We want a robotic pool cleaner for our own brand, sold with a caddy that stores it and wheels it to the water. Buyers are homeowners with in-ground pools up to 15 by 8 m and 3 m deep. It should brush floor, walls and waterline, and get over the floor once in a two-hour cycle. We'll have it built under contract, 10,000 a year, and need a landed cost under $400, tooling spread over three years included.

It runs off the poolside supply we already buy: isolated 27 V DC, 7.5 A (12 A for 5 s), commands on a 250 kHz carrier over the same two wires. The supply stands 3 m back from the middle of a long side. Budget 24 V and 150 W at the machine, and IP68 for everything electrical. Pump at least 15 m³/h, catch grit down to 0.1 mm, and hold 1.5 litres of dirt. The owner must be able to empty it without tools and without turning a wet machine over. A 12 mm test finger mustn't reach the pump's moving parts. Expect chlorine, salt water and years of sun.

Keep the cleaner within 520 by 500 mm in plan, and cleaner plus caddy under 14 kg without the cable. People will haul it out full of water, so design the lifting point for 200 N. The caddy also has to carry the coiled cable (25 N) and the supply box, which is 200 x 130 x 100 mm. Loaded, the whole lot must stand in a pool store 1 m high, 900 mm deep and 600 mm wide.

**Design reasoning**

**What the pool asks for**

Four cases set the design: driving up a wall, a 200 N lift full of water, 3 m of water over the electrics, and chlorine with sun on everything else. From the supply to the far corner is √(7.5² + 11²) = 13.3 m, plus 3 m down, so I take 18 m of floating cable. With 1.5 mm² cores it drops 0.018 × 36 / 1.5 × 6.2 A = 2.7 V, which leaves 24.3 V.

**Tracks, and a motor for each**

Four wheels would be cheaper, but with axles 374 mm apart and 13 mm under the belly, the machine would ground on a step's edge. A track on each side, with guide wheels between its ends, carries it across.

For steering, one motor with a clutch in the middle of a brush roller would split that roller and put a wearing part in gritty water. Two reversible gearmotors steer by skidding and leave each roller whole, 250 mm long. Each turns one track and one roller.

The 94 mm fins reach 234 mm from the middle, the track lugs about 225 and the hull 219, so rubber meets the wall first.

**Drive torque and speed**

Each 25 W gearmotor gives 1.6 N m at 71 rpm. A 26:43 gear pair makes that about 2.5 N m at 43 rpm. On the track wheel's 30.2 mm pitch radius this is 0.136 m/s and 83 N. The flooded cleaner should weigh about 2 N under water, so grip limits the climb and the motors don't. The rest is for bending rubber and for debris. The board limits each motor to 2.2 A, about twice its running current.

A toothed belt takes the drive to the roller at 1:1, with 2.5 / 0.0239 = 105 N of pull. That pull must stay off the shaft seals, so the pulley has its own shaft in an acetal bush in the chassis. The sealed unit's shaft ends in a 7 mm tongue that drops into a 7.4 mm slot. A second belt, 30:16, turns a middle brush at 80 rpm. Its tips run at 0.22 m/s against the track's 0.136, so they scrub.

**One dry box**

Three separately sealed motors would need three housings and three cable entries. I put the pump motor upright in the middle of one box, with a gearmotor on each side and the board under the cover. The cover seals on one O-ring, squeezed from 3 to 2.4 mm. There is one cable socket, and two lip seals stand in series on each shaft.

The box is glass-filled PP. A cover of the same would be cheaper, but the pump motor loses 25 W through about 4,300 mm² of contact: 0.003 / (0.3 × 0.0043) × 25 = 58 K across 3 mm of plastic. So the cover is A356 aluminium, which has little copper to corrode. It is gravity die-cast, machined where it seals or locates, and then e-coated all over. Nylon shoulder washers keep the wet 316 screws off it.

**Water in, dirt out at the top**

A bag under the belly would mean turning the machine over. The motor box fills the middle, so a cartridge hangs at each end under a clear lid. One cartridge of the same volume would need twice the depth at one end, and would weigh that end down as it fills. Each holds about 200 × 50 × 109 mm = 1.1 litres between pleated 50 micron panels. A rubber flap keeps dirt in when the pump stops, and sponge gaskets seal its throat and rim.

A 76 mm impeller blows the clean water upward, which presses the cleaner to the surface. The grille's gaps are 8 mm at most, and bars about 8 mm apart guard the duct's mouth.

When the cleaner is lifted out, rubber flaps behind the end louvres and four valves in the floor let the water go.

**Lift and trim**

The handle slides and folds, and locks upright or at 60°. Its grip is an extrusion: 200 N × 340 mm / 4, from pivot to pivot, over about 2,200 mm³ is under 8 MPa. The arms carry more. Two ribs in each bring them to an estimated 21 MPa, about half of ASA's yield. Foam floats in the handle, under the top cover, and under and beside the motor box trim the weight.

**Half the moulds**

The cost aim decides the symmetry. End shells, decks, trims, lids, cartridges, side panels and side plates are each one moulding used twice, turned half round: 14 pieces from seven moulds.

At 10,000 a year, injection moulding suits the plastics: ASA for the hull's skin, PC for the clear lids, ABS for the chassis, acetal for wheels, pulleys and bushes, and PP for the caddy. This asks for even walls and draft, and for slides where holes cross the draw. Rollers and grip are cut from extrusions. Brushes and tracks are moulded EPDM; flaps and gaskets are die-cut. Wet shafts are turned 316. Motors, bearings, seals, belts, filter panels and connectors are bought.

**The caddy**

A moulded base holds the cleaner by its tracks, with a pocket between the rails for the supply box. A two-piece aluminium post leans back, cranks forward and ends in a grip, which keeps the depth to 785 mm. The cable hook is 16 × 5 mm flat bar: 25 N × 40 mm / 44 mm³ = 23 MPa at its lower bolt hole, and 6063-T6 yields at about 170. Tipping the cleaner's weight back takes about 93 N × 128 / 411 = 29 N at the grip's end, and less with the coil on.

**Assembly and service**

The motor unit is built and leak-tested on its own. Its leads are long enough for the cover to lie beside the box. It drops into the chassis onto four feet; then come cable, duct, floats, decks, top cover and handle. Rollers, belts and tracks go on in a jig, and the side plates close the sides. The cable has a locking plug at the box and a saddle that takes its pull. For repair, the side plates, handle and side panels, top cover, decks, duct, cable saddle and plug, and four foot screws come off; with both drive slots turned upright, the unit then lifts straight up.

**Check against the brief**

- Plan size: met, 468 × about 430 mm with the handle upright, and about 510 mm long with it folded out over one end. For this, its slots let it slide only 24 mm either way; 64 mm would make the cleaner 510 + 40 = 550 mm long.
- Mass: met on an estimate of 12 kg.
- Store: met, 880 high, 785 deep, 468 wide.
- Supply box: met; the pocket is about 147 × 220 mm, with some 120 mm of height.
- Supply and power: met; 100 + 2 × 25 = 150 W, and 11.4 A if all motors peak together. Commands: the board has a sender and a receiver for the 250 kHz carrier; the link has to be tried with your supply, through the whole cable and the swivel.
- Cable reach: met, 18 m for 16.3 m.
- Dirt: met, about 2.1 litres. Grit: met by the panels' 50 micron rating.
- Emptying: met; lids and cartridges open from above by hand.
- Test finger: met; the widest gap, between the duct's bars and the box cover, is 9 mm.
- Floor in two hours: to be tested. A 250 mm swath covers 120 m² in 59 minutes without overlap.
- Flow: to be tested; I expect about 17 m³/h.
- Walls and waterline: to be tested, and the thinnest margin. That flow gives about 5 N of thrust. To hold 4 N of weight, it would need a friction coefficient of 0.8 before any suction under the belly helps, and wet tile may not give that. So the foam beside the motor box stands 108 mm high instead of 62. These 0.23 litres take off 0.23 × 0.85 × 9.81 = 1.9 N, and the 2 N left need 2 / 5 = 0.4 with empty cartridges. That is only 0.2 kg short of floating, so the weight under water has to be measured. Settled sand weighs about 0.6 × 1.65 × 9.81 = 10 N a litre under water, so 0.2 litres of it takes that gain back; how much dirt the cleaner can climb with has to be tried too.
- IP68 at 3 m: to be tested on the cleaner and the swivel. The plug on the supply's end can fall into the water too, so it is an IP68 type with a cap. Whether one fits your supply's socket has to be checked; a plug without that rating would miss this need.
- 200 N lift: to be tested at the arms. 25 N coil: met at the hook; missed by the caddy's balance, since it falls back with only the coil on.
- Chlorine, salt and sun: to be tested. A scratch through the cover's coat could corrode. The handle's catch springs and the guide wheels' retaining rings are 316, because 304 and 301 pit sooner in salt water. The caddy's axle and its caps are still 304 and 301, and the wet cleaner drips on them, so they must change to 316 too. The caddy's PP and the lids' PC must be UV-stabilised grades.
- Cost: not costed. Shared mouldings, skid steering and the single box serve it, but whether it lands under $400, with the tooling spread over 30,000 machines, has to be worked out from quotes before release.

Trade-offs I accept: the lids have no seal, so some water bypasses the floor. A dead jam can make a belt jump. The loaded caddy tips at an estimated 20°, and sooner with the supply box out; the castors below must catch it too.

One thing I don't accept: with only the coil on, it falls back unless the supply box is in its pocket, so the coil must come off before the cleaner. Two castors just off the floor, farther back than the coil, must catch it; their brackets have to be worked out and their height tried, so that the caddy still tips far enough to roll.

The model that follows doesn't have the castors yet, and they hold up its release for tooling.

design.py (build123d, millimetres) builds the pieces and their assembly, and ends with product, the parts list, where each made piece names the folder of its shop programs. Part 1 of 4:

FILE: design.py
"""Tracked robotic pool cleaner with three brushes and two filter cartridges, standing on its caddy.

The cleaner's pieces use its own frame: x along the rollers, y along its travel, z up from the roller axles.
Hull and drive pieces are drawn for the +x side or the +y end; the other copy is turned half round.
Each track has a gear motor of its own, which also turns one roller; run against each other, they turn the cleaner on the spot.
"""

import math
from bisect import bisect
from functools import cache
from itertools import accumulate

from build123d import *


WALL = 3
DRAFT = 0.6  # degrees; deep walls, bosses and bores lean by it
SHUT_OFF = 3  # degrees; where a mould's halves pass each other, the faces beside them lean by it
CORNER, BLEND, ROOT = WALL / 2, 1.2, 0.7  # inside radii: between walls, of thinner walls and those that run into a corner, at the foot of ribs
SEAM = 0.3  # gap between hull pieces
PILOT, CLEAR, HEAD_ROOM, BOSS = 2.8, 4, 7.4, 8  # for No. 6 (3.5) thread-forming screws
SMALL_PILOT, SMALL_CLEAR, SMALL_BOSS = 2.3, 3.3, 6.5  # for No. 4 (2.9)
PIN_D, PIN_L = 2.5, 18  # knurled pins

# Hull: y, half width, bottom, widest line, top, fullness above and below
HULL = [(0, 173, 6, 166, 214, 3.4, 5), (50, 172, 12, 165, 212, 3.4, 5), (97, 170, 28, 162, 208, 3.4, 4.8), (152, 165, 48, 154, 199, 3.2, 4.2),
        (190, 157, 58, 144, 192, 3.1, 3.9), (219, 142, 68, 135, 186, 3.1, 4)]
NOSE_Y = HULL[-1][0]
NOSE_EDGE = 5
NOSE_LEAN = 2  # degrees, of the trim's face
PANEL_Y = 96.3  # seam between the middle pieces and the ends
COVER_X = 80  # seam between top cover and side panels
PANEL_BOTTOM = 87
TRIM_SEAM, TRIM_SEAM_TOP = [(177, 160), (165, 151), (159, 144), (150, 140), (120, 138)], 194
VENT, VENT_AT = 4, (206, 165)
TOP_VENT, TOP_VENT_AT, LID_VENT_Y = 2.5, (100, 207), 113
FITTING_AT, FITTING_X, FITTING_LEAN, FITTING_HOLE = (142, 134), 166, 7, 22

# Louvre
LOUVRE_Z, LOUVRE_MOUTH, LOUVRE_FLOOR, LOUVRE_N = 125, (126, 40), (121, 37), 3.6
LOUVRE_BACK = 191
SLAT_X, SLAT_Z, SLAT_PITCH, SLAT_GAP, SLATS = 97, 90, 9.5, 2, 7
LOUVRE_RIBS = (-52, 0, 52)
APRON_Z, APRON_TOP = 56, 70
END_SCREWS = [(x, LOUVRE_Z + z) for x in (-102.5, 102.5) for z in (-13, 13)]  # sunk in the louvre's floor, where a driver reaches
END_SEAT = (188.4, 190.8)  # on the chassis's boss, and under the head

# Filter well, lid and outlet
DECK_Z = 168
LEDGE = [(-139, 146), (139, 146), (139, 166), (112, 204), (-112, 204), (-139, 166)]
WELL = [(-131, 104), (131, 104), (115, 188), (-115, 188)]
WELL_WALL = 2.5
LID, LID_T = [(-143, 104.5), (143, 104.5), (128, 192.5), (-128, 192.5)], 2.5
LIP_X, LIP_Y, LIP_Z, LIP_T = 27, (150, 166), 207, 2  # finger lip, from its root to its edge
TROUGH_Z, TROUGH_END = 194.2, 187.5  # the trough that leads the fingertips under it
HINGE_Y, HINGE_Z, HINGE_X, KNUCKLE, KNUCKLE_L = 100.8, 209.2, 60, 5.4, 14
LID_OPENS = 178.8  # its lip lies on the top cover
LATCH_X, LATCH_Y, LATCH_Z = (-42, 42), 183.3, (174.3, 179, 194)  # tip, barb and root
LATCH_W, LATCH_T, LATCH_BARB, LATCH_RAMP, LATCH_FLEX = 7, 2.5, 1.1, 0.85, 7
DECK_SCREW = (115.5, 122)
TONGUE_X, TONGUE_T, TONGUE_H, TONGUE_LEAD_IN = 100, 2.2, 5, 1  # under the deck's ledge, inside the chassis's end wall
TRIM_SCREWS = [(s * x, y) for s in (-1, 1) for x, y in ((98, 198), (133, 160))]
DUCT_SCREW = (115.5, 80)
COVER_SCREW_X, COVER_FOOT_Z = 64, 192
GATE_TAB_W, GATE_TAB_Z = 14, 204  # under the top cover's side edges, where a gate's stub meets nothing
DUCT_BORE, DUCT_MOUTH_Z, DUCT_TOP, GUARD_BARS, GUARD_L = 78, 157, 200, 24, 11

# Chassis
CHASSIS_X, CHASSIS_Y, FLOOR_Z = 112, 184, -24
BELLY, BELLY_TOP = [(137.3, FLOOR_Z), (137.8, 23)], 63.5
POST_X = 140
PLATE_SCREWS = [(-33, 52), (33, 52)]
PLATE_DOWELS = [(-115, 14), (115, 14)]  # the first, next to the driven wheel, stands in a round hole and the second in a slot
SHRINK_PLAY = 0.7  # each way, in slots and wide seats: it takes up how differently two mouldings shrink
PANEL_SCREW = (0, 103)
PANEL_DOWELS = [(-50, 160), (50, 160)]
DOWEL_IN, GUSSET = 8, 17
RIB_X, RIB_LOW_X = POST_X - 2, 125  # the edge of the side walls' ribs; it steps back where the roller belt passes
UPRIGHT_RIB = [(-17, 114), (5, RIB_LOW_X), (28, RIB_LOW_X), (41, RIB_X), (57, RIB_X), (70, RIB_LOW_X), (84, RIB_LOW_X), (97, RIB_X)]  # z, x
TUNNEL_R = 28.5
INTAKE_X, INTAKE_Y = 70, (117, 134)
VALVES, VALVE_D, VALVE_STEM, VALVE_PORT = [(x, y) for x in (-90, 90) for y in (-121, 121)], 23, 3, 6
DRAIN_X, DRAIN_Z, DRAIN_W = range(-81, 82, 18), (100, 146), 11.5
DRAIN_PEGS, DRAIN_PEG, DRAIN_PEG_Z = (-60, 0, 60), 4, 152
FLAP, FLAP_CORNER = 1.5, 3
DRAIN_FLAP = (DRAIN_X[0] - DRAIN_W / 2 - 5, DRAIN_X[-1] + DRAIN_W / 2 + 5, DRAIN_Z[0] - 5, DRAIN_PEG_Z + 10)
LEAD_AT, LEAD_HOLE = (-52, 108), 22
CLAMP_W, CLAMP_T, CLAMP_REACH, CLAMP_GAP = 9.5, 2.5, 11.5, 7.6  # the cable's saddle squeezes it by a fifth
FOOT_PILOT, FOOT_CLEAR = 2, 4.4  # the motor box's feet stand so deep in their towers; their screws' holes
TOWER_D, HULL_FLOAT = 13.4, (95, 38, 86, 29)  # half length, from and to along y, height
TOP_FLOAT_OFF = 8  # the upper floats lie so much further from the middle than the motor box's feet
KEEL_FLOAT, KEEL_WING = (105, 34.5, 111.5, 33), (77, 62)  # as the hull float; its wings beside the motor box: from x, height
KEEL_TOP = ((78.5, 103.5), (36, 90), 108)  # x, y and height of the wings' upper part; it leaves the water from under the cartridges a way up

# Cartridge
BASKET_X, BASKET_Y, BASKET_Z, BASKET_R, BASKET_WALL = 103, (108.5, 174.5), 65, 6, 2.2
RIM_T, RIM_W, RIM_GRIP, RIM_BEAD = 3, 3.8, 0.3, 1  # sponge under its flange, and the deck's bead that sinks into it
FLANGE_Z = DECK_Z + WALL + RIM_T
MEDIA_W, MEDIA_Z, MEDIA_DEPTH, PLEATS = 186, (82, 166), 5, 29
THROAT_Z = 77
THROAT = (2 - INTAKE_X, INTAKE_X - 2, INTAKE_Y[0] + 1.8, INTAKE_Y[1] - 2)
GASKET, GASKET_HOLE, GASKET_T, GASKET_SQUEEZE, GASKET_FENCE = (-77, 77, 111, 140), (-69, 69, 118, 133), 5, 1.6, 2.5
BASKET_GATE = (0, 160, BASKET_Z - GASKET_FENCE)
FLAP_SCREWS = [(-45, 144), (0, 144), (45, 144)]
INTAKE_FLAP = (-INTAKE_X - 3, INTAKE_X + 3, INTAKE_Y[0] + 0.3, FLAP_SCREWS[0][1] + 6)

# Running gear
AXLE_Y, AXLE_X, AXLE_D, SHAFT_R = 187, 175, 10, 4.975
AXLE_TAP, AXLE_PITCH, AXLE_TAP_DEPTH, AXLE_HOLE = 5, 0.8, 12, 15
TRACK_X, TRACK_W, TRACK_BAND, TRACK_TOOTH = 140.3, 25, 3, 3
TRACK_PITCH, TRACK_TEETH, WHEEL_TEETH, LUGS, LUG_W, LUG_H = 11.85, 80, 16, 26, 19, 7  # the pitch as stretched on
WHEEL_R = TRACK_PITCH * WHEEL_TEETH / (2 * math.pi)  # to the middle of the band
TRACK_SHORT = 1.5  # the track is moulded for wheels so much smaller in radius
FLANGE_D, WEB_X, WHEEL_END = 66, 137, 165.6
HUB_START, HUB_WAIST, HUB_END, HUB_BORE = 125.2, 147, 169.2, AXLE_D + 0.2
FLOOD_D, FLOOD_R, FLOOD_ANGLES = 6, 14.5, (30, 150, 210, 330)  # holes through which rollers and wheels fill and drain
FLANGE_SCREW_R = 15.5
GUIDE_D, GUIDE_X, GUIDE_W, GUIDE_PEG, GUIDE_TOP = 24, 146, 18, 11, 58
GUIDE_LOW = GUIDE_D / 2 + TRACK_TOOTH + TRACK_BAND / 2 - WHEEL_R
GUIDES = [(0, GUIDE_TOP), (-60, GUIDE_LOW), (60, GUIDE_LOW)]
TUBE_D, TUBE_WALL, TUBE_X, KEY_W, KEY_H = 48, 2.5, 125, 7, 1.3
BRUSH_D, BRUSH_FINS, BRUSH_RINGS, BRUSH_SLIT, FIN = 94, 12, 8, 1.2, (1.5, 1)  # a fin's root and tip
RING_L, RING_LEAD_IN, MIDDLE_LEAD_IN = 2 * TUBE_X / BRUSH_RINGS, 1.2, 2
BUSH_D, BUSH_L, BUSH_RIM = 13, 10, 1.5
OUTPUT_BUSH_X, OUTPUT_BUSH_L = 124, 16.6
PLUG_WEB_X = 119.9
GROUND = WHEEL_R - TRACK_SHORT + TRACK_BAND / 2 + LUG_H

# Belt drive, T5 x 10
BELT_PITCH, BELT_W, BELT_TOOTH, BELT_BACK = 5, 10, 1.2, 1
PULLEY_TEETH, SMALL_TEETH = 30, 16
DRIVE_Z, MIDDLE_Z = 63.55, -13.25  # they hold a T5-270 belt taut
LONG_BELT_X, SHORT_BELT_X, PULLEY_RIM_X = 126.7, 114.8, 125
IDLER_AT, IDLER_D, IDLER_BORE, IDLER_X = (-83.4, 1.8), 26, 20, (126, 137.4)  # it tensions a T5-550 belt
IDLER_THROW, IDLER_CAP, IDLER_HEX, IDLER_POST, IDLER_PILOT = 4, 2, 24, 10.5, 3.9  # its eccentric takes up 1.8 mm of belt either way
DOG_D, DOG_X, DOG_PLAY = 18, (98.6, 104.6, 107.1), 0.2  # the pulley shaft's slotted head: its face, the slot's floor, its back
MIDDLE_D, MIDDLE_FINS, MIDDLE_HEX, MIDDLE_X, SEAT_X = 52, 8, 11, 101.5, 111.8
FLAT = 3.5  # axis to each of the two flats of a 10 mm shaft
CLIP_GROOVE, CLIP, CLIP_SLOT = 8, 1, 1.05  # DIN 6799
SHAFT_CHAMFER, AXLE_CHAMFER = 0.5, 0.8

# Sealed motor unit
BOX_X, BOX_Y, BOX_Z, BOX_R, BOX_WALL, BOX_RIM = 70, 78, (22, 134), 14, 3.5, 15
BOX_FEET, FOOT_Z = [(x, y) for x in (-37, 37) for y in (-62, 62)], 9
CORD, GROOVE_AT, GROOVE_W, GROOVE_DEPTH = 3, 4, 4, 2.4
COVER_T, COVER_WALL, BOX_RIBS, BOX_RIB_Z = 4.5, 3, (-62, -24, 24, 62), 13
BOX_SCREWS = [(x, s * (BOX_Y + 10.5)) for x in (-52, 0, 52) for s in (-1, 1)] + [(s * (BOX_X + 10.5), y) for s in (-1, 1) for y in (-28, 28)]
CAST_PILOT, CAST_SMALL_PILOT, CAST_DRAFT = 3.1, 2.5, 3  # drilled for No. 6 and No. 4 screws
PLATE_PILOT_L, BOARD_PILOT_L, SHAFT_HOLE = 9, 6, 12
SPIGOT_PLAY, SPIGOT_H, SPIGOT_LEAD_IN, HEAD_RING = 0.5, 3, 0.5, (4.8, 3.6)  # the ring's half width and height
E_COAT = 0.025  # on every face of the cover; its bores are cut wider by it
WASHER_BORE, WASHER_D, WASHER_T, WASHER_SLEEVE, WASHER_HOLE = 3.6, 7.4, 1.2, (4.3, 3.2), 5  # No. 6 shoulder washers keep the screws off the cover
MODULE, PINION_TEETH, GEAR_TEETH, GEAR_X, GEAR_W = 1.5, 26, 43, 56, 8
GEAR_HUB, PINION_X = (55, 71.4), (54, GEAR_X + GEAR_W)
GEAR_PAD, GEAR_PAD_R = 4, 16  # on the gear's web, where a gate's stub meets nothing
GEARMOTOR_Y = -MODULE * (PINION_TEETH + GEAR_TEETH) / 2
GEARMOTOR_D, GEARMOTOR_L, GEARMOTOR_X, GEARMOTOR_PCD, GEARMOTOR_PILOT = 42, 100, 48, 35, 25
MOTOR_SHAFT, MOTOR_FLAT, ARMATURE, CARRIER = 8, 3, (34, 46), (26, 12)  # what turns inside: diameter, length
SHEET, SHEET_CORNER = 2, 4
BRACKET_Z, BRACKET_Y, BRACKET_L, BRACKET_H = 36, (-20.5, 44), 36.5, 50
BRACKET_SCREWS, BRACKET_REST = [(40, -25), (40, -13.5), (17, -25)], (34, -66)
BRACKET_PINS, DOWEL_D, DOWEL_L = [(28.5, -25), (17, -13.5)], 3, 10  # they set the gears' centres
BEARING_X, BEARING_D, BEARING_W, BEARING_SEAT = 71.5, 19, 5, 18.92
COLLAR_D, COLLAR_L = 12, 2
SPACER_D, SEAL_X, SEAL_D, SEAL_W = 20, 83.6, 22, 7
INLET_X, INLET_D, INLET_PITCH, INLET_CORD, INLET_GROOVE = 78, 16, 1.5, 2, (21.2, 1.5)  # the cable's socket, and its O-ring's recess
RING_NUT_D, RING_NUT_PITCH, RING_NUT_Z, CABLE_PLUG_END = 14, 1, (3, 11), 28  # the thread of the plug's ring, from the socket's flange
PUMP_D, PUMP_L, PUMP_Z, PUMP_PCD, PUMP_PILOT, PUMP_PILOT_L = 57, 86, BOX_Z[1] - SHEET, 40, 22, 4
PUMP_PLATE, PUMP_PLATE_SCREW = (104, 58), (42, 18)
PUMP_SEAL_Z, PUMP_SEAL_D, PUMP_SEAL_W = 136.5, 16, 5
SEAL_GRIP = 0.2  # DIN 3760 AS: a lip seal's rubber jacket is so much over its straight H8 bore
IMPELLER_D, IMPELLER_Z, IMPELLER_HUB, IMPELLER_L, BLADES, BLADE_ANGLE = 76, 168, 22, 22, 4, 12
BOARD_L, BOARD_W, BOARD_T, BOARD_Y, BOARD_Z = 126, 44, 1.6, 52, 127  # it hangs under the cover, parts down
BOARD_HOLES = [(x, y) for x in (-58, 58) for y in (-17, 17)]
SOCKETS, SOCKET_PITCH, PLUG_TOP = [(-56, -5.5), (-45, 17), (-24, 17)], 3.96, 16.5  # JST VH: pump, front drive, rear drive
SOCKET_WAYS = (3, 2, 2)  # the pump's has a dead way in the middle, so that a drive's plug closes no circuit on it
SUPPLY_SOCKET, SUPPLY_PITCH = (54, -1), 5  # XT30
LEAD_OUTLET = 11  # from a motor's far end

# Side plate and bumper
PLATE_X, PLATE_RIM_X, PLATE_EDGE = 192, 131, 17
PLATE_TOP, PLATE_END, PLATE_END_R, PLATE_BOTTOM, PLATE_LOW = 76, (185, 5), 42, -14, -18
PLATE_LIP_X, PLATE_LIP_Z = 172, 25
LUG_PLAY, LUG_END_PLAY = 1.2, 1  # of the stretched track behind the lip
BRACE = [(-AXLE_Y, 0), PLATE_DOWELS[0], *PLATE_SCREWS]  # webs from the driven wheel's axle to the screws
BRACE_X, BRACE_T = (173, 145, 166), 2  # their edges clear the wheels
PLATE_NOSE, PLATE_NOSE_LEAN, BUMPER_TOE = 219, (3, 5), 2.5  # plate and bumper end behind the track's lugs; the nose falls back outward and downward
NOTCH_Y, NOTCH_Z = 48, -7
COLLAR_TOP = [(0, 92), (50, 93), (97, 97), (140, 103), (172, 109), (185, 104), (194, 86), (206, 73)]
BUMPER = [(185, 36), (168, 29), (160, 12), (167, -8), (184, -22), (203, -23), (218, -18), (234, -13), (239, 1), (232, 12), (219, 15), (209, 21),
          (199, 32)]
BUMPER_T, BUMPER_GAP = 4.5, 0.15  # it seats on the plate's flat face and clears its rounds
BUMPER_PEG, BUMPER_STEM, BUMPER_BARB = (178, 18), 6, 0.6
AXLE_WELL = 11
SADDLE_PEAK, SADDLE_SLOPE = (163, 98, 93), (8, 7, 7)  # a point of its end facet, and the way that this faces

# Handle, from its pivot. Arm: x and z of the seam, half width, depth outside and inside
PIVOT_Z, SLOT_Y, SLOT_H, SLOT_FACE_X, SLOT_LIP_X = 132, 24, 16, 176, 164.2
ARM = [(191, 0, 22, 13, 10), (192, 25, 21, 13, 10), (195, 55, 20, 14, 10), (200, 115, 20, 15, 10), (199, 160, 20, 15, 10), (196, 178, 20, 15, 10),
       (189, 196, 27, 28, 12), (165, 227, 27, 31, 14), (134, 247, 27, 29, 16), (101, 256, 27, 27, 19)]
ARM_WALL = 2.5
ARM_SCREW = (196, 179)
ARM_PINS, ARM_PIN_IN = [(195, 55), (200, 115)], 7
ARM_RIB, ARM_RIB_Y, ARM_RIB_T = [(98, 268), (132, 256), (168, 204)], 16.2, 3  # its edge, from the grip's socket down to the arm's floor
FLOAT, FLOAT_W = [(190, 205), (161, 243), (112, 262)], (25, 44)
GRIP_Z, GRIP_X, GRIP_FREE, GRIP_W, GRIP_H = 257, 95, 75, 30, 32
FOLD = 72
CATCH_D, CATCH_T, CATCH_STEM, CATCH_PEG, CATCH_PEG_R, CATCH_NOTCHES = 38, 3.5, 7.4, 6.4, 18, 6
CATCH_HEX, CATCH_HUB, CATCH_CAP = 13.2, 12, 2.5
CATCH_X, STEM_X, BUTTON_D, BUTTON_X, BUTTON_SKIRT, BUTTON_TRAVEL = 163.9, 190, 26.4, 211, 9, 4
SPRING_D, SPRING_WIRE, SPRING_X, SPRING_FREE = 15, 1.1, (183.5, 206.5), 33

# Caddy, from the floor
CADDY_OFF, CADDY_Y, CADDY_TOP, CADDY_WALL, RAIL_W = 31, 168, 150, 3.6, 38
LEG_AT, LEG_R, ARCH_R = (-82, -6), 156, 118
CADDY_END, POCKET_END, POCKET_Z = 201, -10, 35
CROSS_X, CROSS_TOP, SCALLOP_Y, SCALLOP_R = (-187, -157), 106, 50, 33
REST_Z = 165
BACK_REST, KERB_H, RIDGE_H, RIDGES = (193, 42, 208), 10, 6, 6  # face, half width and top; they cradle the cleaner when it is wheeled
BACK_RIBS, TOE_BEAD = (-33, -11, 11, 33), (1.2, 4)
CADDY_AXLE, CADDY_WHEEL_D, CADDY_WHEEL_W, CADDY_WHEEL_Y, SPOKES = (128, 68), 136, 35, 136, 6
WHEEL_BAND, WHEEL_SUNK = (17, 14), 1.2
CADDY_AXLE_Y, AXLE_WALL_Y, SKIRT_Z = 172, 132.3, 92
POST_D, POST_WALL, POST_R = 28, 1.2, 65
SOCKET_X, SOCKET_Z, SOCKET_BOLT_Z, SOCKET_PAD = 259, 70, 84, 17
POST_KINK_Z, POST_LEAN = 175, 18
POST_JOINT, POST_NECK, POST_RETURN, POST_GRIP = 218, 490, 172, 238  # straights, corner to corner
POST_TURNS = (51.5, 103.5)
SLEEVE_L, SLEEVE_WALL, SLEEVE_SCREW, BOLT_HOLE = 80, 2, 14, 5.5
CRUSH_D, CRUSH_HOLE = 8, 8.2  # spacers that keep the bolts from crushing the post
HOOK_BOLTS, HOOK_W, HOOK_T, HOOK_R, HOOK_TOP, HOOK_LEG, HOOK_TIP = (394, 414), 16, 5, 36, 426, 52, 12
CABLE_D, CORE_D, CABLE_R = 9.5, 2.4, 29
SWIVEL_D, SWIVEL_L, SWIVEL_GRIP = 30, 76, 30
COIL_LAYERS, COIL_HALF, COIL_BOTTOM, COIL_FAN, COIL_SWAY = (8, 6, 3), 100, 206, 2.3, 12  # turns in the hook; the innermost turn; how the others fan out and hang aside
AXLE_Z = REST_Z + GROUND

X, Y, Z = Vector(1, 0, 0), Vector(0, 1, 0), Vector(0, 0, 1)
BOTH = (-1, 1)
CUT, KEEP = Mode.SUBTRACT, Mode.INTERSECT


# ---------------------------------------------------------------- plain forms
def tan(degrees):
    return math.tan(math.radians(degrees))


def polar(r, degrees):
    return r * math.cos(math.radians(degrees)), r * math.sin(math.radians(degrees))


def peg(at, way, d, length, draft=DRAFT):
    """A round boss or hole of diameter d at its start, which narrows along way by the draft."""
    plane = Plane(origin=at, z_dir=way)
    return Solid.make_cone(d / 2, d / 2 - length * tan(draft), length, plane) if draft else Solid.make_cylinder(d / 2, length, plane)


def lead_in(at, way, d):
    """The chamfer at the mouth of a bore that runs along way."""
    return peg(at, way, d + 1, 0.7, 45)


def flare(mouth, throat, z0, z1):
    """The lead-in of an opening that isn't round, from one outline at z0 to the other at z1."""
    return Solid.make_loft([face.outer_wire().moved(Pos(0, 0, z)) for face, z in ((mouth, z0), (throat, z1))], ruled=True)


def slot(at, way, along, d, length, draft=DRAFT):
    """A peg that is drawn out both ways along by the shrink play."""
    def ring(r, z):
        ends = [[(s * (SHRINK_PLAY + polar(r, a)[0]), s * polar(r, a)[1], z) for a in (-90, 0, 90)] for s in BOTH]
        return Wire([edge for k in (0, 1) for edge in (Edge.make_three_point_arc(*ends[k]), Edge.make_line(ends[k][2], ends[1 - k][0]))])
    return Solid.make_loft([ring(d / 2, 0), ring(d / 2 - length * tan(draft), length)], ruled=True).moved(Plane(at, along, way).location)


def block(x0, x1, y0, y1, z0, z1):
    return Solid.make_box(abs(x1 - x0), abs(y1 - y0), abs(z1 - z0), Plane((min(x0, x1), min(y0, y1), min(z0, z1))))


def outline(points, r=0):
    face = Face(Wire.make_polygon([Vector(*p) for p in points]))
    face = face if face.normal_at().Z > 0 else Face(Wire.make_polygon([Vector(*p) for p in points[::-1]]))
    return face.fillet_2d(r, face.vertices()) if r else face


def oblong(x0, x1, y0, y1, r=0):
    return outline([(x0, y0), (x1, y0), (x1, y1), (x0, y1)], r)


def disc(d, at=(0, 0)):
    return Face(Wire.make_circle(d / 2, Plane((*at, 0))))


def grown(face, by):
    return Face(face.outer_wire().offset_2d(by, kind=Kind.INTERSECTION)) if by else face


def slab(face, start, end, draft=0, plane=Plane.XY):
    """The face, drawn from start to end along the plane's normal; it narrows on the way by the draft."""
    face = face if face.normal_at().Z * (end - start) > 0 else -face
    face, way = face.moved(Pos(0, 0, start)), Z * (end - start)
    solid = Solid.extrude_taper(face, way, draft) if draft else Solid.extrude(face, way)
    return solid.moved(plane.location)


def across_x(face, start, end, draft=0):
    """A face of (y, z), drawn along x."""
    return slab(face, start, end, draft, Plane.YZ)


def across_y(face, start, end, draft=0):
    """A face of (x, z), drawn along y."""
    return slab(face, -start, -end, draft, Plane.XZ)


def turned(profile):
    """A solid about z from (radius, z) corners."""
    return Solid.revolve(Face(Wire.make_polygon([(r, 0, z) for r, z in profile])), 360, Axis.Z)


def sector(inner, outer, start, arc):
    ends = [[polar(r, start + arc * k / 2) for k in range(3)] for r in (outer, inner)]
    return Face(Wire([Edge.make_three_point_arc(*ends[0]), Edge.make_line(ends[0][2], ends[1][2]), Edge.make_three_point_arc(*ends[1][::-1]),
                      Edge.make_line(ends[1][0], ends[0][0])]))


def flatted(d, flat, twice=False):
    """A shaft's section, with a flat toward +x, or toward both sides."""
    return (disc(d) & oblong(-flat if twice else -d, flat, -d, d)).face()


def hexagon(across):
    return outline([polar(across / math.sqrt(3), 60 * k) for k in range(6)])


def on_level(edges, axis, level):
    """Those that lie in the plane across the axis at that level."""
    return edges.filter_by(lambda edge: all(abs((edge @ t).dot(axis) - level) < 0.01 for t in (0, 0.3, 0.6)))


def ring_of(shape, count, start=0):
    return [shape.moved(Rot(0, 0, start + 360 * k / count)) for k in range(count)]


def pair(shape):
    """The shape and its twin, half a turn about z."""
    return ring_of(shape, 2)


def grooved(count, tip, depth, mouth, floor):
    """A pulley's outline, with a groove on +x."""
    corners = [(tip, -mouth / 2), (tip - depth, -floor / 2), (tip - depth, floor / 2), (tip, mouth / 2)]
    return outline([polar(r, 360 * k / count + math.degrees(side / r)) for k in range(count) for r, side in corners])


def involute(teeth, backlash=0.12):
    """A 20 degree spur gear's outline, with a tooth on +x."""
    pitch = MODULE * teeth / 2
    base, root, tip = pitch * math.cos(math.radians(20)), pitch - 1.25 * MODULE, pitch + MODULE
    roll = lambda r: math.tan(a := math.acos(min(base / r, 1))) - a
    half = lambda r: math.degrees((math.pi * MODULE / 2 - backlash) / (2 * pitch) + roll(pitch) - roll(r))
    edges = []
    for k in range(teeth):
        up, down = ([polar(r, 360 * k / teeth + s * half(r)) for r in (root, pitch, tip)] for s in BOTH)
        edges += [Edge.make_three_point_arc(*up), Edge.make_line(up[2], down[2]), Edge.make_three_point_arc(*down[::-1]),
                  Edge.make_line(down[0], polar(root, 360 * (k + 1) / teeth - half(root)))]
    return Face(Wire(edges))


class Loop:
    """The pitch line of a belt round wheels (y, z, radius), listed anticlockwise; it starts where it runs onto the first."""

    def __init__(self, *wheels):
        self.wheels, self.leave = wheels, []
        for (y0, z0, r0), (y1, z1, r1) in zip(wheels, wheels[1:] + wheels[:1]):
            self.leave.append(math.atan2(z1 - z0, y1 - y0) - math.acos((r0 - r1) / math.hypot(y1 - y0, z1 - z0)))
        self.wraps = [(self.leave[k] - self.leave[k - 1]) % math.tau for k in range(len(wheels))]
        spans = [math.dist(self.on(k, self.leave[k]), self.on((k + 1) % len(wheels), self.leave[k])) for k in range(len(wheels))]
        self.marks = [0, *accumulate(s for w, wrap, span in zip(wheels, self.wraps, spans) for s in (w[2] * wrap, span))]
        self.length = self.marks[-1]

    def on(self, k, angle, out=0):
        y, z, r = self.wheels[k]
        return y + (r + out) * math.cos(angle), z + (r + out) * math.sin(angle)

    def at(self, s, out=0):
        """The point at s along the line, and so far outside it."""
        leg = bisect(self.marks, s % self.length) - 1
        k, run = leg // 2, s % self.length - self.marks[leg]
        if leg % 2 == 0:
            return self.on(k, self.leave[k - 1] + run / self.wheels[k][2], out)
        y, z = self.on(k, self.leave[k], out)
        return y - run * math.sin(self.leave[k]), z + run * math.cos(self.leave[k])

    def angle(self, k, s):
        """Where wheel k meets the belt's point s, in degrees."""
        return math.degrees(self.leave[k - 1] + (s - self.marks[2 * k]) / self.wheels[k][2])

    def tooth_on(self, k, first, pitch):
        """The angle of a tooth in the middle of wheel k's wrap."""
        return self.angle(k, first + pitch * round(((self.marks[2 * k] + self.marks[2 * k + 1]) / 2 - first) / pitch))

    def tooth_at(self, k, angle, step):
        """The belt's point at a groove in the middle of wheel k's wrap; its grooves lie at angle and steps from it."""
        middle = math.degrees(self.leave[k - 1] + self.wraps[k] / 2)
        return self.marks[2 * k] + self.wheels[k][2] * (math.radians(angle + step * round((middle - angle) / step)) - self.leave[k - 1])

    def face(self, out):
        edges = []
        for k, wrap in enumerate(self.wraps):
            edges.append(Edge.make_three_point_arc(*(self.on(k, self.leave[k] - wrap * f, out) for f in (1, 0.5, 0))))
            edges.append(Edge.make_line(self.on(k, self.leave[k], out), self.on((k + 1) % len(self.wheels), self.leave[k], out)))
        return Face(Wire(edges))

    def teeth(self, first, count, root, depth, base, tip):
        """The opening inside a toothed belt."""
        corners = [(-base / 2, root), (-tip / 2, root - depth), (tip / 2, root - depth), (base / 2, root)]
        return outline([self.at(first + self.length * k / count + s, out) for k in range(count) for s, out in corners])


# ---------------------------------------------------------------- sculpted forms
def arch(half, high, n, lean, count=20):
    """Half a superellipse over the x axis, from +half to -half; its sides lean in by lean degrees."""
    inward = min(tan(lean) * abs(high), 0.5 * half)
    turns = [k * math.pi / 400 for k in range(401)]
    rise = [abs(math.sin(t)) ** (2 / n) if 0 < k < 400 else 0 for k, t in enumerate(turns)]
    fine = [Vector((half - inward * r) * math.copysign(abs(math.cos(t)) ** (2 / n), math.cos(t)), high * r) for t, r in zip(turns, rise)]
    run = [0, *accumulate((b - a).length for a, b in zip(fine, fine[1:]))]
    spots = [(bisect(run, s := run[-1] * k / count) - 1, s) for k in range(1, count)]
    points = [fine[0], *(fine[i] + (fine[i + 1] - fine[i]) * ((s - run[i]) / (run[i + 1] - run[i])) for i, s in spots), fine[-1]]
    ways = [Vector(-inward, way * high).normalized() * (run[-1] / count) for way in (1, -1)]
    return Edge.make_spline(points, ways, parameters=list(range(count + 1)), scale=False)


def blended(rows, steps, count):
    """Rows at even steps, on curves that pass through the given ones and never overshoot them."""
    rates = [[(v - u) / h for u, v in zip(a, b)] for a, b, h in zip(rows, rows[1:], steps)]
    slopes = [rates[0], *([2 * p * q / (p + q) if p * q > 0 else 0 for p, q in zip(a, b)] for a, b in zip(rates, rates[1:])), rates[-1]]
    out = []
    for i in range(count):
        s, k = i * sum(steps) / (count - 1), 0
        while k < len(steps) - 1 and s > steps[k]:
            s, k = s - steps[k], k + 1
        t, h = s / steps[k], steps[k]
        out.append([(1 + 2 * t) * (1 - t) ** 2 * a + t * (1 - t) ** 2 * h * p + t * t * (3 - 2 * t) * b + t * t * (t - 1) * h * q
                    for a, b, p, q in zip(rows[k], rows[k + 1], slopes[k], slopes[k + 1])])
    return out


def hull_rows():
    rows = [(-r[0], *r[1:]) for r in HULL[:0:-1]] + HULL
    return blended(rows, [b[0] - a[0] for a, b in zip(rows, rows[1:])], 23)


@cache
def hull(wall=0, side=0, past=0):
    """The hull, so far under its skin: whole, or above (1) or below (-1) its widest line, and so far past that line."""
    wires = []
    for y, half, bottom, mid, top, n_top, n_bottom in hull_rows():
        base = mid - side * past
        above, below = arch(half - wall, top - wall - base, n_top, 1.5), arch(half - wall, bottom + wall - base, n_bottom, 1)
        chord = Edge.make_line((wall - half, 0), (half - wall, 0))
        wires.append(Wire({0: [above, below], 1: [above, chord], -1: [below, chord]}[side]).moved(Plane.XZ.offset(-y).location * Pos(0, base)))
    return Solid.make_loft(wires)


def oval(half, high, n):
    return Face(Wire([arch(half, high, n, 0, 12), arch(half, -high, n, 0, 12)]))


def louvre_cup(out, front, back=LOUVRE_BACK + WALL):
    """The louvre's recess, so much wider than it shows."""
    def ring(y):
        f = (NOSE_Y - y) / (NOSE_Y - LOUVRE_BACK - WALL)
        half, high = (a + (b - a) * f + out for a, b in zip(LOUVRE_MOUTH, LOUVRE_FLOOR))
        return oval(half, high, LOUVRE_N).outer_wire().moved(Plane.XZ.offset(-y).location * Pos(0, LOUVRE_Z))
    return Solid.make_loft([ring(back), ring(front)], ruled=True)


def behind_nose(back):
    """All that lies behind the trim's leaning face."""
    seam = HULL[-1][3]
    return across_x(outline([(0, 0), (NOSE_Y - 0.5 - back + seam * tan(NOSE_LEAN), 0), (NOSE_Y - 0.5 - back - (300 - seam) * tan(NOSE_LEAN), 300),
                             (0, 300)]), -300, 300)


def trim_zone(gap, lean=1):
    """All that lies ahead of the trim's seam, which leans back by 1 degree; a steeper lean turns about the seam's top."""
    side = [(x, y + gap + 1 + (TRIM_SEAM_TOP - 100) * (tan(lean) - tan(1))) for x, y in TRIM_SEAM]
    curves = [Edge.make_spline(side), Edge.make_spline([(-x, y) for x, y in side[::-1]])]
    corners = [(-side[0][0], side[0][1]), (-side[0][0], 300), (side[0][0], 300), side[0]]
    plan = Face(Wire([curves[0], Edge.make_line(side[-1], (-side[-1][0], side[-1][1])), curves[1],
                      *(Edge.make_line(a, b) for a, b in zip(corners, corners[1:]))]))
    return Solid.extrude(plan.moved(Pos(0, 0, 100)), (0, -150 * tan(lean), 150))


def well(out=0):
    return grown(outline(WELL, 10), out)


def basket_plan(out=0):
    """The cartridge's outline under its flange, grown."""
    return oblong(-BASKET_X - out, BASKET_X + out, BASKET_Y[0] - out, BASKET_Y[1] + out, BASKET_R + out)


def hood(inside=0, start=PLATE_RIM_X):
    """The side plate's rounded hood, so far under its skin."""
    (y, z), r = PLATE_END, PLATE_END_R
    big = (y * y + (PLATE_TOP - z) ** 2 - r * r) / (2 * (PLATE_TOP - z - r))
    lean = math.degrees(math.asin(y / (big - r)))
    r -= inside - (PLATE_RIM_X - start) * tan(1)
    ends = [[(s * (y + polar(r, a)[0]), z + polar(r, a)[1]) for a in (90 - lean, 0, -90)] for s in BOTH]
    top = Edge.make_three_point_arc(ends[1][0], (0, PLATE_TOP - PLATE_END_R + r), ends[0][0])
    face = Face(Wire([top, Edge.make_three_point_arc(*ends[0]), Edge.make_line(ends[0][2], ends[1][2]), Edge.make_three_point_arc(*ends[1][::-1])]))
    solid = across_x(face, start, PLATE_X - inside, 1)
    outward, downward = map(tan, PLATE_NOSE_LEAN)
    for s in BOTH:
        solid = solid.split(Plane((PLATE_LIP_X, s * (PLATE_NOSE - max(inside, -BUMPER_TOE)), 0), z_dir=(outward, s, -downward)), Keep.BOTTOM)
    noses = [solid.faces().filter_by(GeomType.PLANE).sort_by(Axis.Y)[k] for k in (0, -1)]
    solid = solid.fillet(PLATE_EDGE + 5 - inside, [edge for nose in noses for edge in nose.edges().sort_by(SortBy.LENGTH)[-2:]])
    return solid.fillet(PLATE_EDGE - inside, solid.faces().sort_by(Axis.X)[-1].edges())


def saddle(inside=0):
    """The sloping middle of the side plate, from the hood up to the collar."""
    back, face, knee = PLATE_RIM_X + 0.3 - 4 * inside, PLATE_X - 0.2 - inside, 70 - inside / 2
    side = outline([(back, 30), (face, 30), (face, knee), (back, knee + (face - back) * tan(36))])
    side = side.fillet_2d(PLATE_EDGE - inside, [v for v in side.vertices() if v.X > 160 and v.Y > 40])
    solid = across_y(side, -170, 170)
    for s in BOTH:
        peak, way = (Vector(x, s * y, z) for x, y, z in (SADDLE_PEAK, SADDLE_SLOPE))
        solid = solid.split(Plane(peak, z_dir=way).offset(-inside), Keep.BOTTOM)
    return solid


def bumper_plan(scale=1.0, end=1):
    y, z = PLATE_END[0] + 8, PLATE_END[1]
    return Face(Wire([Edge.make_spline([(end * (y + (a - y) * scale), z + (b - z) * scale) for a, b in BUMPER], periodic=True)]))


def arm_rows():
    """The arm's sections from the round tip under the pivot to the grip: x, z, half width, depths, and the way that the section faces."""
    x, _, half, out, inn = ARM[0]
    tip = [(x, -half * math.sqrt(1 - f * f), half * f, out * d, inn * d) for f, d in ((0.3, 0.45), (0.6, 0.75), (0.87, 0.95))]
    rows = tip + ARM
    rows = blended(rows, [math.hypot(b[0] - a[0], b[1] - a[1], b[2] - a[2]) for a, b in zip(rows, rows[1:])], 38)
    ways = [math.degrees(math.atan2(a[0] - b[0], b[1] - a[1])) for a, b in zip(rows, rows[2:])]
    ways = [0, *ways, ways[-1]]
    return [(*row, way + (90 - ways[-1]) * max(0, k - 31) / 6) for k, (row, way) in enumerate(zip(rows, ways))]


@cache
def arm(side, wall=0, past=0):
    """The handle arm outside (1) or inside (-1) its seam, so far under its skin and so far past the seam."""
    wires = []
    for k, (x, z, half, out, inn, way) in enumerate(arm_rows()):
        if wall and k == 0:
            continue
        up = Vector(polar(1, way)[0], 0, polar(1, way)[1])
        plane = Plane(origin=Vector(x, 0, z) - up * side * past + up * side * SEAM / 2, x_dir=Y, z_dir=Y.cross(up))
        curve = arch(half - wall, side * ((out if side > 0 else inn) - wall + past), 3.2, 6, 12)
        wires.append(Wire([curve, Edge.make_line((wall - half, 0), (half - wall, 0))]).moved(plane.location))
    return Solid.make_loft(wires)


# ---------------------------------------------------------------- hull
def screw_tube(at, way, length):
    """A sunk screw seat whose foot stands at `at`: the tube, and what is cored out of it."""
    at = Vector(at)
    return peg(at, way, HEAD_ROOM + 4.4, length, -DRAFT), [peg(at + way * WALL, way, HEAD_ROOM, length + 20, -DRAFT), peg(at, way, CLEAR, WALL, 0)]


def racetrack(half, high):
    return oblong(-half, half, PIVOT_Z - high / 2, PIVOT_Z + high / 2, high / 2 - 0.01)


def make_side_panel():
    tube, cored = screw_tube((POST_X, *PANEL_SCREW), X, 40)
    with BuildPart() as panel:
        add(across_x(oblong(-PANEL_Y - SEAM, PANEL_Y + SEAM, PANEL_BOTTOM - 0.8, 230), COVER_X + SEAM, 200, DRAFT))
        add(hull(), mode=KEEP)
        # raised rim round the handle's slot, and the lip that the spigot runs in
        rim = across_x(racetrack(SLOT_Y + 23, 36), 168.2, SLOT_FACE_X, 15)
        add(rim.fillet(2, rim.faces().sort_by(Axis.X)[-1].edges()))
        add([hull(WALL), across_x(racetrack(SLOT_Y + 19.5, 29), 165, SLOT_FACE_X - WALL, 8)], mode=CUT)
        add(across_x(racetrack(SLOT_Y + SLOT_H / 2 + 2.6, SLOT_H + 5.2), SLOT_FACE_X - 1, SLOT_LIP_X, DRAFT))
        add(across_x(racetrack(SLOT_Y + SLOT_H / 2 + 0.15, SLOT_H + 0.3), SLOT_FACE_X + 1, SLOT_LIP_X - 1, DRAFT), mode=CUT)
        # pegs for the handle's catch on their ribs, and the tubes that meet the chassis
        rows = [PIVOT_Z + s * CATCH_PEG_R for s in BOTH]
        tips = [(CATCH_X - CATCH_T, y, z) for y in (-SLOT_Y, 0, SLOT_Y) for z in rows]
        ribs = [across_x(oblong(-SLOT_Y - 16, SLOT_Y + 16, z - 1.1, z + 1.1), SLOT_LIP_X, SLOT_FACE_X, -DRAFT) for z in rows]
        inner = tube.fuse(*ribs, *(peg(at, X, CATCH_PEG, 16, -DRAFT) for at in tips),
                          *(peg((POST_X, *at), X, BOSS + 4.6, 40, -DRAFT) for at in PANEL_DOWELS))
        inner = Compound(inner.solids()) - Compound([*(peg((POST_X, *at), X, BOSS + 0.4, 28) for at in PANEL_DOWELS),
            *(peg(at, X, 2.6, 7) for at in tips)])
        add(inner & hull(WALL / 2))
        add([*cored, *(lead_in((POST_X, *at), X, BOSS + 0.4) for at in PANEL_DOWELS)], mode=CUT)
    return panel.part


def make_top_cover():
    crown = HULL[0][4]
    tubes = [screw_tube((s * COVER_SCREW_X, 0, COVER_FOOT_Z), Z, 30) for s in BOTH]
    with BuildPart() as cover:
        add(block(-COVER_X, COVER_X, -PANEL_Y - SEAM, PANEL_Y + SEAM, 195, 230))
        add(hull(), mode=KEEP)
        add(hull(WALL), mode=CUT)
        add(Compound([peg((0, 0, DUCT_TOP), Z, DUCT_BORE + 6, 20, -DRAFT), *(t for t, _ in tubes)]) & hull(WALL / 2))
        fillet(cover.edges(Select.NEW), CORNER)
        tab = across_x(oblong(-GATE_TAB_W / 2, GATE_TAB_W / 2, GATE_TAB_Z, crown), COVER_X - WALL - 1, COVER_X)
        tab &= slab(oblong(COVER_X - WALL, COVER_X + 1, -GATE_TAB_W / 2, GATE_TAB_W / 2), crown - 2.5, GATE_TAB_Z, SHUT_OFF)
        add(pair(tab))
        add([peg((0, 0, DUCT_TOP), Z, DUCT_BORE + 0.4, 20), *(c for _, cored in tubes for c in cored)], mode=CUT)
        # outlet grille: rings and spokes, with gaps too narrow for a finger
        with BuildSketch(Plane.XY.offset(crown - 5)):
            for r in (30.5, 20.5):
                Circle(r + 1)
                Circle(r - 1, mode=CUT)
            Circle(11.5)
            with PolarLocations(25, 8):
                Rectangle(31, 2)
        extrude(amount=3)
    return cover.part


def louvre_field(out):
    """The slatted middle of the louvre's floor, so much wider than it."""
    (half, high), xs = LOUVRE_FLOOR, (0.3 * SLAT_X, 0.6 * SLAT_X, 0.8 * SLAT_X, SLAT_X + 0.7 + out)
    quarter = [(x, high * (1 - (x / half) ** LOUVRE_N) ** (1 / LOUVRE_N) + out) for x in xs]
    upper = [(-x, z) for x, z in quarter[::-1]] + quarter
    return outline([(x, LOUVRE_Z + z) for x, z in upper] + [(x, LOUVRE_Z - z) for x, z in upper[::-1]])

def make_end_shell():
    y, z = FITTING_AT
    slat = outline([(0, 0), (4.2, 0.2), (4.2, 1.2), (1.6, SLAT_PITCH - SLAT_GAP - 0.1), (0, SLAT_PITCH - SLAT_GAP)])
    with BuildPart() as shell:
        nose = hull(0, -1)
        add(nose.fillet(NOSE_EDGE, nose.faces().sort_by(Axis.Y)[-1].edges().filter_by(GeomType.LINE, reverse=True).sort_by(SortBy.LENGTH)[-1:]))
        room = (hull(WALL, -1, 1) & block(-200, 200, 0, NOSE_Y - WALL, 0, 200)).solid()
        add(room.fillet(NOSE_EDGE - WALL, room.faces().sort_by(Axis.Y)[-1].edges().sort_by(SortBy.LENGTH)[-1:]), mode=CUT)
        add(across_x(outline([(PANEL_Y, PANEL_BOTTOM), (LOUVRE_BACK, APRON_TOP), (LOUVRE_BACK, 50), (240, 50), (240, 200), (PANEL_Y, 200)]), -200,
                     200), mode=KEEP)
        # apron over the roller
        add(across_y(outline([(-112, APRON_TOP), (-100, APRON_Z), (100, APRON_Z), (112, APRON_TOP)]), LOUVRE_BACK, LOUVRE_BACK + WALL)
            - hull(WALL / 2, -1))
        # louvre
        add(louvre_cup(2.5, NOSE_Y - WALL - 2.3, LOUVRE_BACK))
        add(louvre_cup(2.7, NOSE_Y - 1, NOSE_Y - 8) & block(-200, 200, 0, 300, 0, HULL[-1][3] - 0.5))
        fillet(on_level(shell.edges(Select.NEW), Y, NOSE_Y - WALL).sort_by(SortBy.LENGTH)[-1], CORNER)
        recess = louvre_cup(0, NOSE_Y + 1)
        add(recess.fillet(BLEND, recess.faces().sort_by(Axis.Y)[0].edges()), mode=CUT)
        add(across_y(louvre_field(-0.7), LOUVRE_BACK - 1, LOUVRE_BACK + 4), mode=CUT)
        slats = [across_x(slat.moved(Pos(LOUVRE_BACK, SLAT_Z + SLAT_GAP + k * SLAT_PITCH)), -SLAT_X - 0.5, SLAT_X + 0.5) for k in range(SLATS)]
        ribs = [across_y(oblong(x + s * 2.6 - 1, x + s * 2.6 + 1, 80, 170), LOUVRE_BACK, LOUVRE_BACK + 5.5, 1) for x in LOUVRE_RIBS for s in BOTH]
        add(slats[0].fuse(*slats[1:], *ribs) & across_y(louvre_field(1.3), LOUVRE_BACK - 1, LOUVRE_BACK + 9))
        # sunk seats of its screws, and the bar that clamps the drain flap
        add([peg((x, LOUVRE_BACK + 1, h), -Y, HEAD_ROOM + 4, LOUVRE_BACK + 1 - END_SEAT[0]) for x, h in END_SCREWS])
        add([c for x, h in END_SCREWS for c in (peg((x, END_SEAT[1], h), Y, HEAD_ROOM, 4, -DRAFT), peg((x, END_SEAT[0], h), Y, CLEAR, WALL, 0))],
            mode=CUT)
        add(across_y(oblong(-55, 55, 159, 161.4), LOUVRE_BACK + 1, CHASSIS_Y + FLAP - 0.4, 1))
        # hole of the cable's grommet
        add(peg((-FITTING_X - 5, y, z), X, FITTING_HOLE + 0.1, 12), mode=CUT)
    return shell.part


def knuckle(foot, x0, x1):
    """A hinge barrel on the given foot, from x0 to x1 on both sides."""
    face = (disc(KNUCKLE, (HINGE_Y, HINGE_Z)) + outline(foot)).face()
    return [across_x(face, s * x0, s * x1, 0) for s in BOTH]


def hinge_bores(start, d, length):
    return [peg((s * start, HINGE_Y, HINGE_Z), -s * X, d, length, 0) for s in BOTH]


def latch_window(x, y0, y1, top, out=0):
    """The way through the deck's ledge up to where a latch hooks under it; its sides and its inner face lean as shut-offs."""
    half, rise = LATCH_W / 2 + 2 + out, top - DECK_Z + 1
    lean = rise * tan(SHUT_OFF)
    return flare(oblong(x - half, x + half, y0, y1), oblong(x - half + lean, x + half - lean, y0 + lean, y1 - rise * tan(DRAFT)), DECK_Z - 1, top)


def make_deck():
    with BuildPart() as deck:
        add(hull(0, 1))
        add(hull(WALL, 1, 1), mode=CUT)
        add(slab(oblong(-200, 200, PANEL_Y - 0.1, 170), 150, 230, DRAFT), mode=KEEP)
        add(trim_zone(0), mode=CUT)
        # filter well: its wall, and the ledge that the cartridge hangs on
        ahead = trim_zone(-0.2, SHUT_OFF)
        walls = [slab(well(WELL_WALL - 0.3), DECK_Z, 215, -DRAFT) - ahead, slab(well(WELL_WALL + 0.2), DECK_Z, 215, DRAFT) & ahead]
        add([wall & hull(0.3, 1) for wall in walls] + [slab(outline(LEDGE, 8), DECK_Z, DECK_Z + WALL)])
        corners = deck.edges(Select.NEW)
        fillet([*on_level(corners, Z, DECK_Z + WALL).filter_by_position(Axis.Y, WELL[2][1] - 10, NOSE_Y),
                corners.filter_by_position(Axis.Y, PANEL_Y, WELL[0][1]).sort_by(SortBy.LENGTH)[-1]], BLEND)
        room = slab(well(0.5), 215, DECK_Z + WALL, 1)
        add(room.fillet(BLEND, room.faces().sort_by(Axis.Z)[0].edges()), mode=CUT)
        add(slab(basket_plan(2.2), DECK_Z + WALL, DECK_Z + WALL + RIM_BEAD))
        add(slab(basket_plan(0.6), DECK_Z - 1, DECK_Z + WALL + RIM_BEAD), mode=CUT)
        add([peg((x, y, DECK_Z - 1), Z, CLEAR, 5, 0) for x, y in (*TRIM_SCREWS, DECK_SCREW, (-DECK_SCREW[0], DECK_SCREW[1]))], mode=CUT)
        # a tongue that keeps the chassis's end wall from bowing in under the pump's suction
        face, tip = CHASSIS_Y - WALL - SEAM, DECK_Z - TONGUE_H
        tongue = outline([(face - TONGUE_T, DECK_Z), (face - TONGUE_T + 0.1, tip), (face - TONGUE_LEAD_IN, tip), (face - 0.05, tip + 2), (face, DECK_Z)])
        add(across_x(tongue, -TONGUE_X, TONGUE_X) & slab(oblong(-TONGUE_X, TONGUE_X, 150, 200), DECK_Z + 1, tip - 1, SHUT_OFF))
        # ears and troughs of the lid's hinge, and the ledges that its latches hook under
        r, catch = KNUCKLE / 2 + 0.05, LATCH_Z[1] - 0.2
        add([peg((s * (HINGE_X + SEAM), HINGE_Y, HINGE_Z), -s * X, KNUCKLE + 2 * SEAM, KNUCKLE_L + 2 * SEAM, 0) for s in BOTH], mode=CUT)
        add(knuckle([(HINGE_Y - r - 0.1, HINGE_Z - 3.4), (HINGE_Y + r + 0.1, HINGE_Z - 3.4), (HINGE_Y + r, HINGE_Z), (HINGE_Y - r, HINGE_Z)],
                    HINGE_X + SEAM, HINGE_X + 7))
        add(hinge_bores(HINGE_X + 8, PIN_D - 0.1, 8), mode=CUT)
        ledge = outline([(LATCH_Y + 0.3, catch), (WELL[2][1] + 1, catch - 0.4), (WELL[2][1] + 1, catch + 3), (LATCH_Y + 0.7, catch + 1)])
        add([latch_window(x, LATCH_Y - 1, WELL[2][1] + 0.3, catch) for x in LATCH_X], mode=CUT)
        add([across_x(ledge, x - LATCH_W / 2 - 1, x + LATCH_W / 2 + 1) for x in LATCH_X])
    return deck.part


def make_trim():
    with BuildPart() as trim:
        nose = (hull(0, 1) & behind_nose(0)).solid()
        add(nose.fillet(NOSE_EDGE, nose.faces().sort_by(Axis.Y)[-1].edges().sort_by(SortBy.LENGTH)[-1:]))
        room = (hull(WALL, 1, 1) & behind_nose(WALL)).solid()
        add(room.fillet(NOSE_EDGE - WALL, room.faces().sort_by(Axis.Y)[-1].edges().sort_by(SortBy.LENGTH)[-1:]), mode=CUT)
        add(trim_zone(SEAM), mode=KEEP)
        add(Compound([peg((x, y, DECK_Z + WALL), Z, BOSS - 0.6, 30, -DRAFT) for x, y in TRIM_SCREWS]) & hull(WALL / 2, 1))
        add([slab(well(WELL_WALL + SEAM + 0.2), DECK_Z, 230, DRAFT), louvre_cup(0, NOSE_Y + 1, NOSE_Y - 8)], mode=CUT)
        add([peg((x, y, DECK_Z + WALL), Z, PILOT, 12.5) for x, y in TRIM_SCREWS], mode=CUT)
        # air vents
        add([peg((s * 150, *VENT_AT), -s * X, VENT + 0.2, 20) for s in BOTH], mode=CUT)
        add([peg((s * TOP_VENT_AT[0], TOP_VENT_AT[1], DECK_Z + 8), Z, TOP_VENT, 20, 0) for s in BOTH], mode=CUT)
    return trim.part


def under_lip(out=0):
    """The room for the fingertips, 50 wide and 10 high; it opens forward."""
    half = LIP_X - LID_T + out
    return across_y(oblong(-half, half, TROUGH_Z - out, LIP_Z - LIP_T + 0.3 + out, 1.5), LID[2][1] + 1, LIP_Y[0] + LID_T - out, DRAFT)


def make_lid():
    with BuildPart() as lid:
        # it lies on the skin instead of in a rebate
        add(slab(outline(LID, 10), 165, 230))
        add(hull(-SEAM - LID_T, 1), mode=KEEP)
        add(hull(-SEAM, 1, 1), mode=CUT)
        # finger lip, the trough under it, and an air vent
        middle = hull(-SEAM - LID_T / 2, 1)
        add([slab(oblong(-LIP_X, LIP_X, *LIP_Y, 3), LIP_Z, TROUGH_Z, -2) - middle,
             slab(oblong(-LIP_X, LIP_X, LIP_Y[0], TROUGH_END, 3), TROUGH_Z - LID_T, LIP_Z, -3) & middle])
        add([under_lip(), peg((0, LID_VENT_Y, TROUGH_Z), Z, TOP_VENT, 20, 0)], mode=CUT)
        # hinge knuckles, and two latches that hold over twice the gaskets' push and let go at about 25 N on the lip
        add(knuckle([(HINGE_Y, HINGE_Z - 1.2), (HINGE_Y + 6, HINGE_Z - 1.5), (HINGE_Y + 6, HINGE_Z + 0.2), (HINGE_Y, HINGE_Z + 0.9)],
                    HINGE_X - KNUCKLE_L, HINGE_X))
        add(hinge_bores(HINGE_X, PIN_D + 0.2, 12), mode=CUT)
        tip, barb, root = LATCH_Z
        half = LATCH_W / 2
        add([slab(oblong(x - half - 0.3, x + half + 0.3, LATCH_Y - 0.2, LATCH_Y + 2.4), root - 4, root + 6, -DRAFT) for x in LATCH_X], mode=CUT)
        latch = outline([(LATCH_Y - LATCH_T - 0.2, root + 1), (LATCH_Y - LATCH_T + 0.2, tip), (LATCH_Y - 0.6, tip),
                         (LATCH_Y + LATCH_BARB, barb - LATCH_RAMP - 0.4), (LATCH_Y + LATCH_BARB, barb - LATCH_RAMP), (LATCH_Y, barb),
                         (LATCH_Y - 0.2, root + 1)])
        add([across_x(latch, x - LATCH_W, x + LATCH_W) & slab(oblong(x - half, x + half, 150, 200), root + 2, tip - 1, SHUT_OFF) for x in LATCH_X])
    return lid.part


def under_plate(out=0):
    """What is open under the side plate's edge and behind its lip."""
    x, z = PLATE_LIP_X + out, PLATE_LIP_Z + out
    edge = [(at, PLATE_LOW + out + (PLATE_X - WALL - at) * tan(SHUT_OFF)) for at in (230, x)]
    return across_y(outline([(100, -80), (230, -80), *edge, (x, z - 8), (x - 7, z), (140, z + 3), (100, z + 37)]), -280, 280)


def lug_room(out=0):
    """What the track's lugs sweep round the wheels, with their play."""
    r = WHEEL_R + TRACK_BAND / 2 + LUG_H + LUG_PLAY + out
    return [peg((TRACK_X + TRACK_W + LUG_END_PLAY + out, s * AXLE_Y, 0), -X, 2 * r, TRACK_W, -DRAFT) for s in BOTH]


def brace(start, end, edge):
    """A web on the side plate's inside between two points (y, z), with a radius at its foot."""
    foot, half, way = PLATE_X - WALL, BRACE_T / 2, Vector(0, *end) - Vector(0, *start)
    side = [(foot + 1, half + 1), (foot, half + 1), (foot, half), (edge, half - (foot - edge) * tan(DRAFT))]
    section = outline(side + [(x, -y) for x, y in side[::-1]])
    section = section.fillet_2d(ROOT, section.vertices().filter_by(lambda v: abs(v.X - foot) < 0.01 and abs(v.Y) < half + 0.01))
    return Solid.extrude(section.moved(Plane((0, *start), X, way).location), way)


def make_side_plate():
    top = [(-y, z) for y, z in COLLAR_TOP[:0:-1]] + COLLAR_TOP
    corners = [top[-1], (top[-1][0] - 4, 45), (top[0][0] + 4, 45), top[0]]
    collar = Face(Wire([Edge.make_spline(top), *(Edge.make_line(a, b) for a, b in zip(corners, corners[1:]))]))
    tubes = [screw_tube((POST_X, *at), X, PLATE_X - 1.5 - POST_X) for at in PLATE_SCREWS]
    inside = PLATE_X - WALL
    with BuildPart() as plate:
        add([hood(), saddle() & block(0, 200, -200, 200, 0, 90)])
        hood_crease = plate.edges(Select.NEW).filter_by(lambda edge: edge.center().Z > 55 and abs(edge.center().Y) > 120)
        add(hull(-WALL, -1) & Solid.extrude(collar.moved(Plane.YZ.offset(PLATE_RIM_X + 0.5).location * Pos(0, 0.5)), (70, 0, -70 * tan(1))))
        collar_crease = plate.edges(Select.NEW).filter_by_position(Axis.Z, 60, 90)
        add([hood(WALL, 120), saddle(WALL) & block(0, 200, -200, 200, 0, 87)], mode=CUT)
        add(hull(-SEAM, -1, 1) & block(0, 200, -230, 230, 40, 120), mode=CUT)
        for crease in (collar_crease, hood_crease):
            left = plate.edges().filter_by(lambda edge: edge.length > 50 and any(c.distance_to(edge @ 0.5) < 0.01 for c in crease))
            fillet(left.sort_by(Axis.Y), CORNER)
        # open below, with a notch, and in front of the wheels
        y = BUMPER[3][0]
        add(across_x(outline([(-y - 12, -60), (-y - 12, PLATE_LOW), (-y - 6, PLATE_BOTTOM), (-NOTCH_Y - 4, PLATE_BOTTOM), (-NOTCH_Y, NOTCH_Z),
                              (NOTCH_Y, NOTCH_Z), (NOTCH_Y + 4, PLATE_BOTTOM), (y + 6, PLATE_BOTTOM), (y + 12, PLATE_LOW), (y + 12, -60)]), 100,
                              200), mode=CUT)
        add([under_plate(), *lug_room()], mode=CUT)
        add(across_y(outline([(PLATE_X, -1), (PLATE_X - 1.4, PLATE_BOTTOM - 1), (PLATE_X + 1, PLATE_BOTTOM - 1)]), -145, 145), mode=CUT)
        # tubes for screws and dowels, pegs for the guide wheels, seats for the axles
        fixed, free = ((POST_X, *at) for at in PLATE_DOWELS)
        add([*(t for t, _ in tubes), peg(fixed, X, BOSS + 4.6, inside + 1 - POST_X, -DRAFT), slot(free, X, Y, BOSS + 4.6, inside + 1 - POST_X, -DRAFT),
             *(peg((HUB_END + BUSH_RIM + 0.3, s * AXLE_Y, 0), X, AXLE_WELL + 5.4, inside + 1 - HUB_END - BUSH_RIM, -DRAFT) for s in BOTH)])
        fillet(plate.edges(Select.NEW).sort_by(Axis.Y), CORNER)
        add([peg((GUIDE_X - 3, *at), X, GUIDE_PEG - 0.1, inside + 1 - GUIDE_X + 3, -DRAFT) for at in GUIDES])
        add([across_x(oblong(y - 8, y + 8, z - 1, z + 1), inside + 1, GUIDE_X + GUIDE_W + SEAM, DRAFT) for y, z in GUIDES])
        add([across_x(oblong(y - 1, y + 1, z, z - math.copysign(18, z)), inside + 1, GUIDE_X + GUIDE_W + 2, DRAFT) for y, z in GUIDES])
        # webs that take the roller belt's pull from tube to tube
        add([brace(*span) for span in zip(BRACE, BRACE[1:], BRACE_X)])
        add([peg((GUIDE_X - 3, *at), X, GUIDE_PEG - 4, inside - GUIDE_X + 3) for at in GUIDES], mode=CUT)
        add([peg(fixed, X, BOSS + 0.4, inside - POST_X), slot(free, X, Y, BOSS + 0.4, inside - POST_X), *(c for _, cored in tubes for c in cored)], mode=CUT)
        add([lead_in(fixed, X, BOSS + 0.4), slot(free, X, Y, BOSS + 1.4, 0.7, 45)], mode=CUT)
        for s in BOTH:
            add(lead_in((HUB_END + BUSH_RIM + 0.3, s * AXLE_Y, 0), X, AXLE_D + 0.6), mode=CUT)
            add([peg((AXLE_X, s * AXLE_Y, 0), -X, AXLE_D + 0.1, 6, -1), peg((AXLE_X, s * AXLE_Y, 0), X, 5.5, WALL, 0),
                 peg((AXLE_X + WALL, s * AXLE_Y, 0), X, AXLE_WELL, 20, -DRAFT),
                 peg((inside - 1, s * BUMPER_PEG[0], BUMPER_PEG[1]), X, BUMPER_STEM, 5, 0)], mode=CUT)
    return plate.part
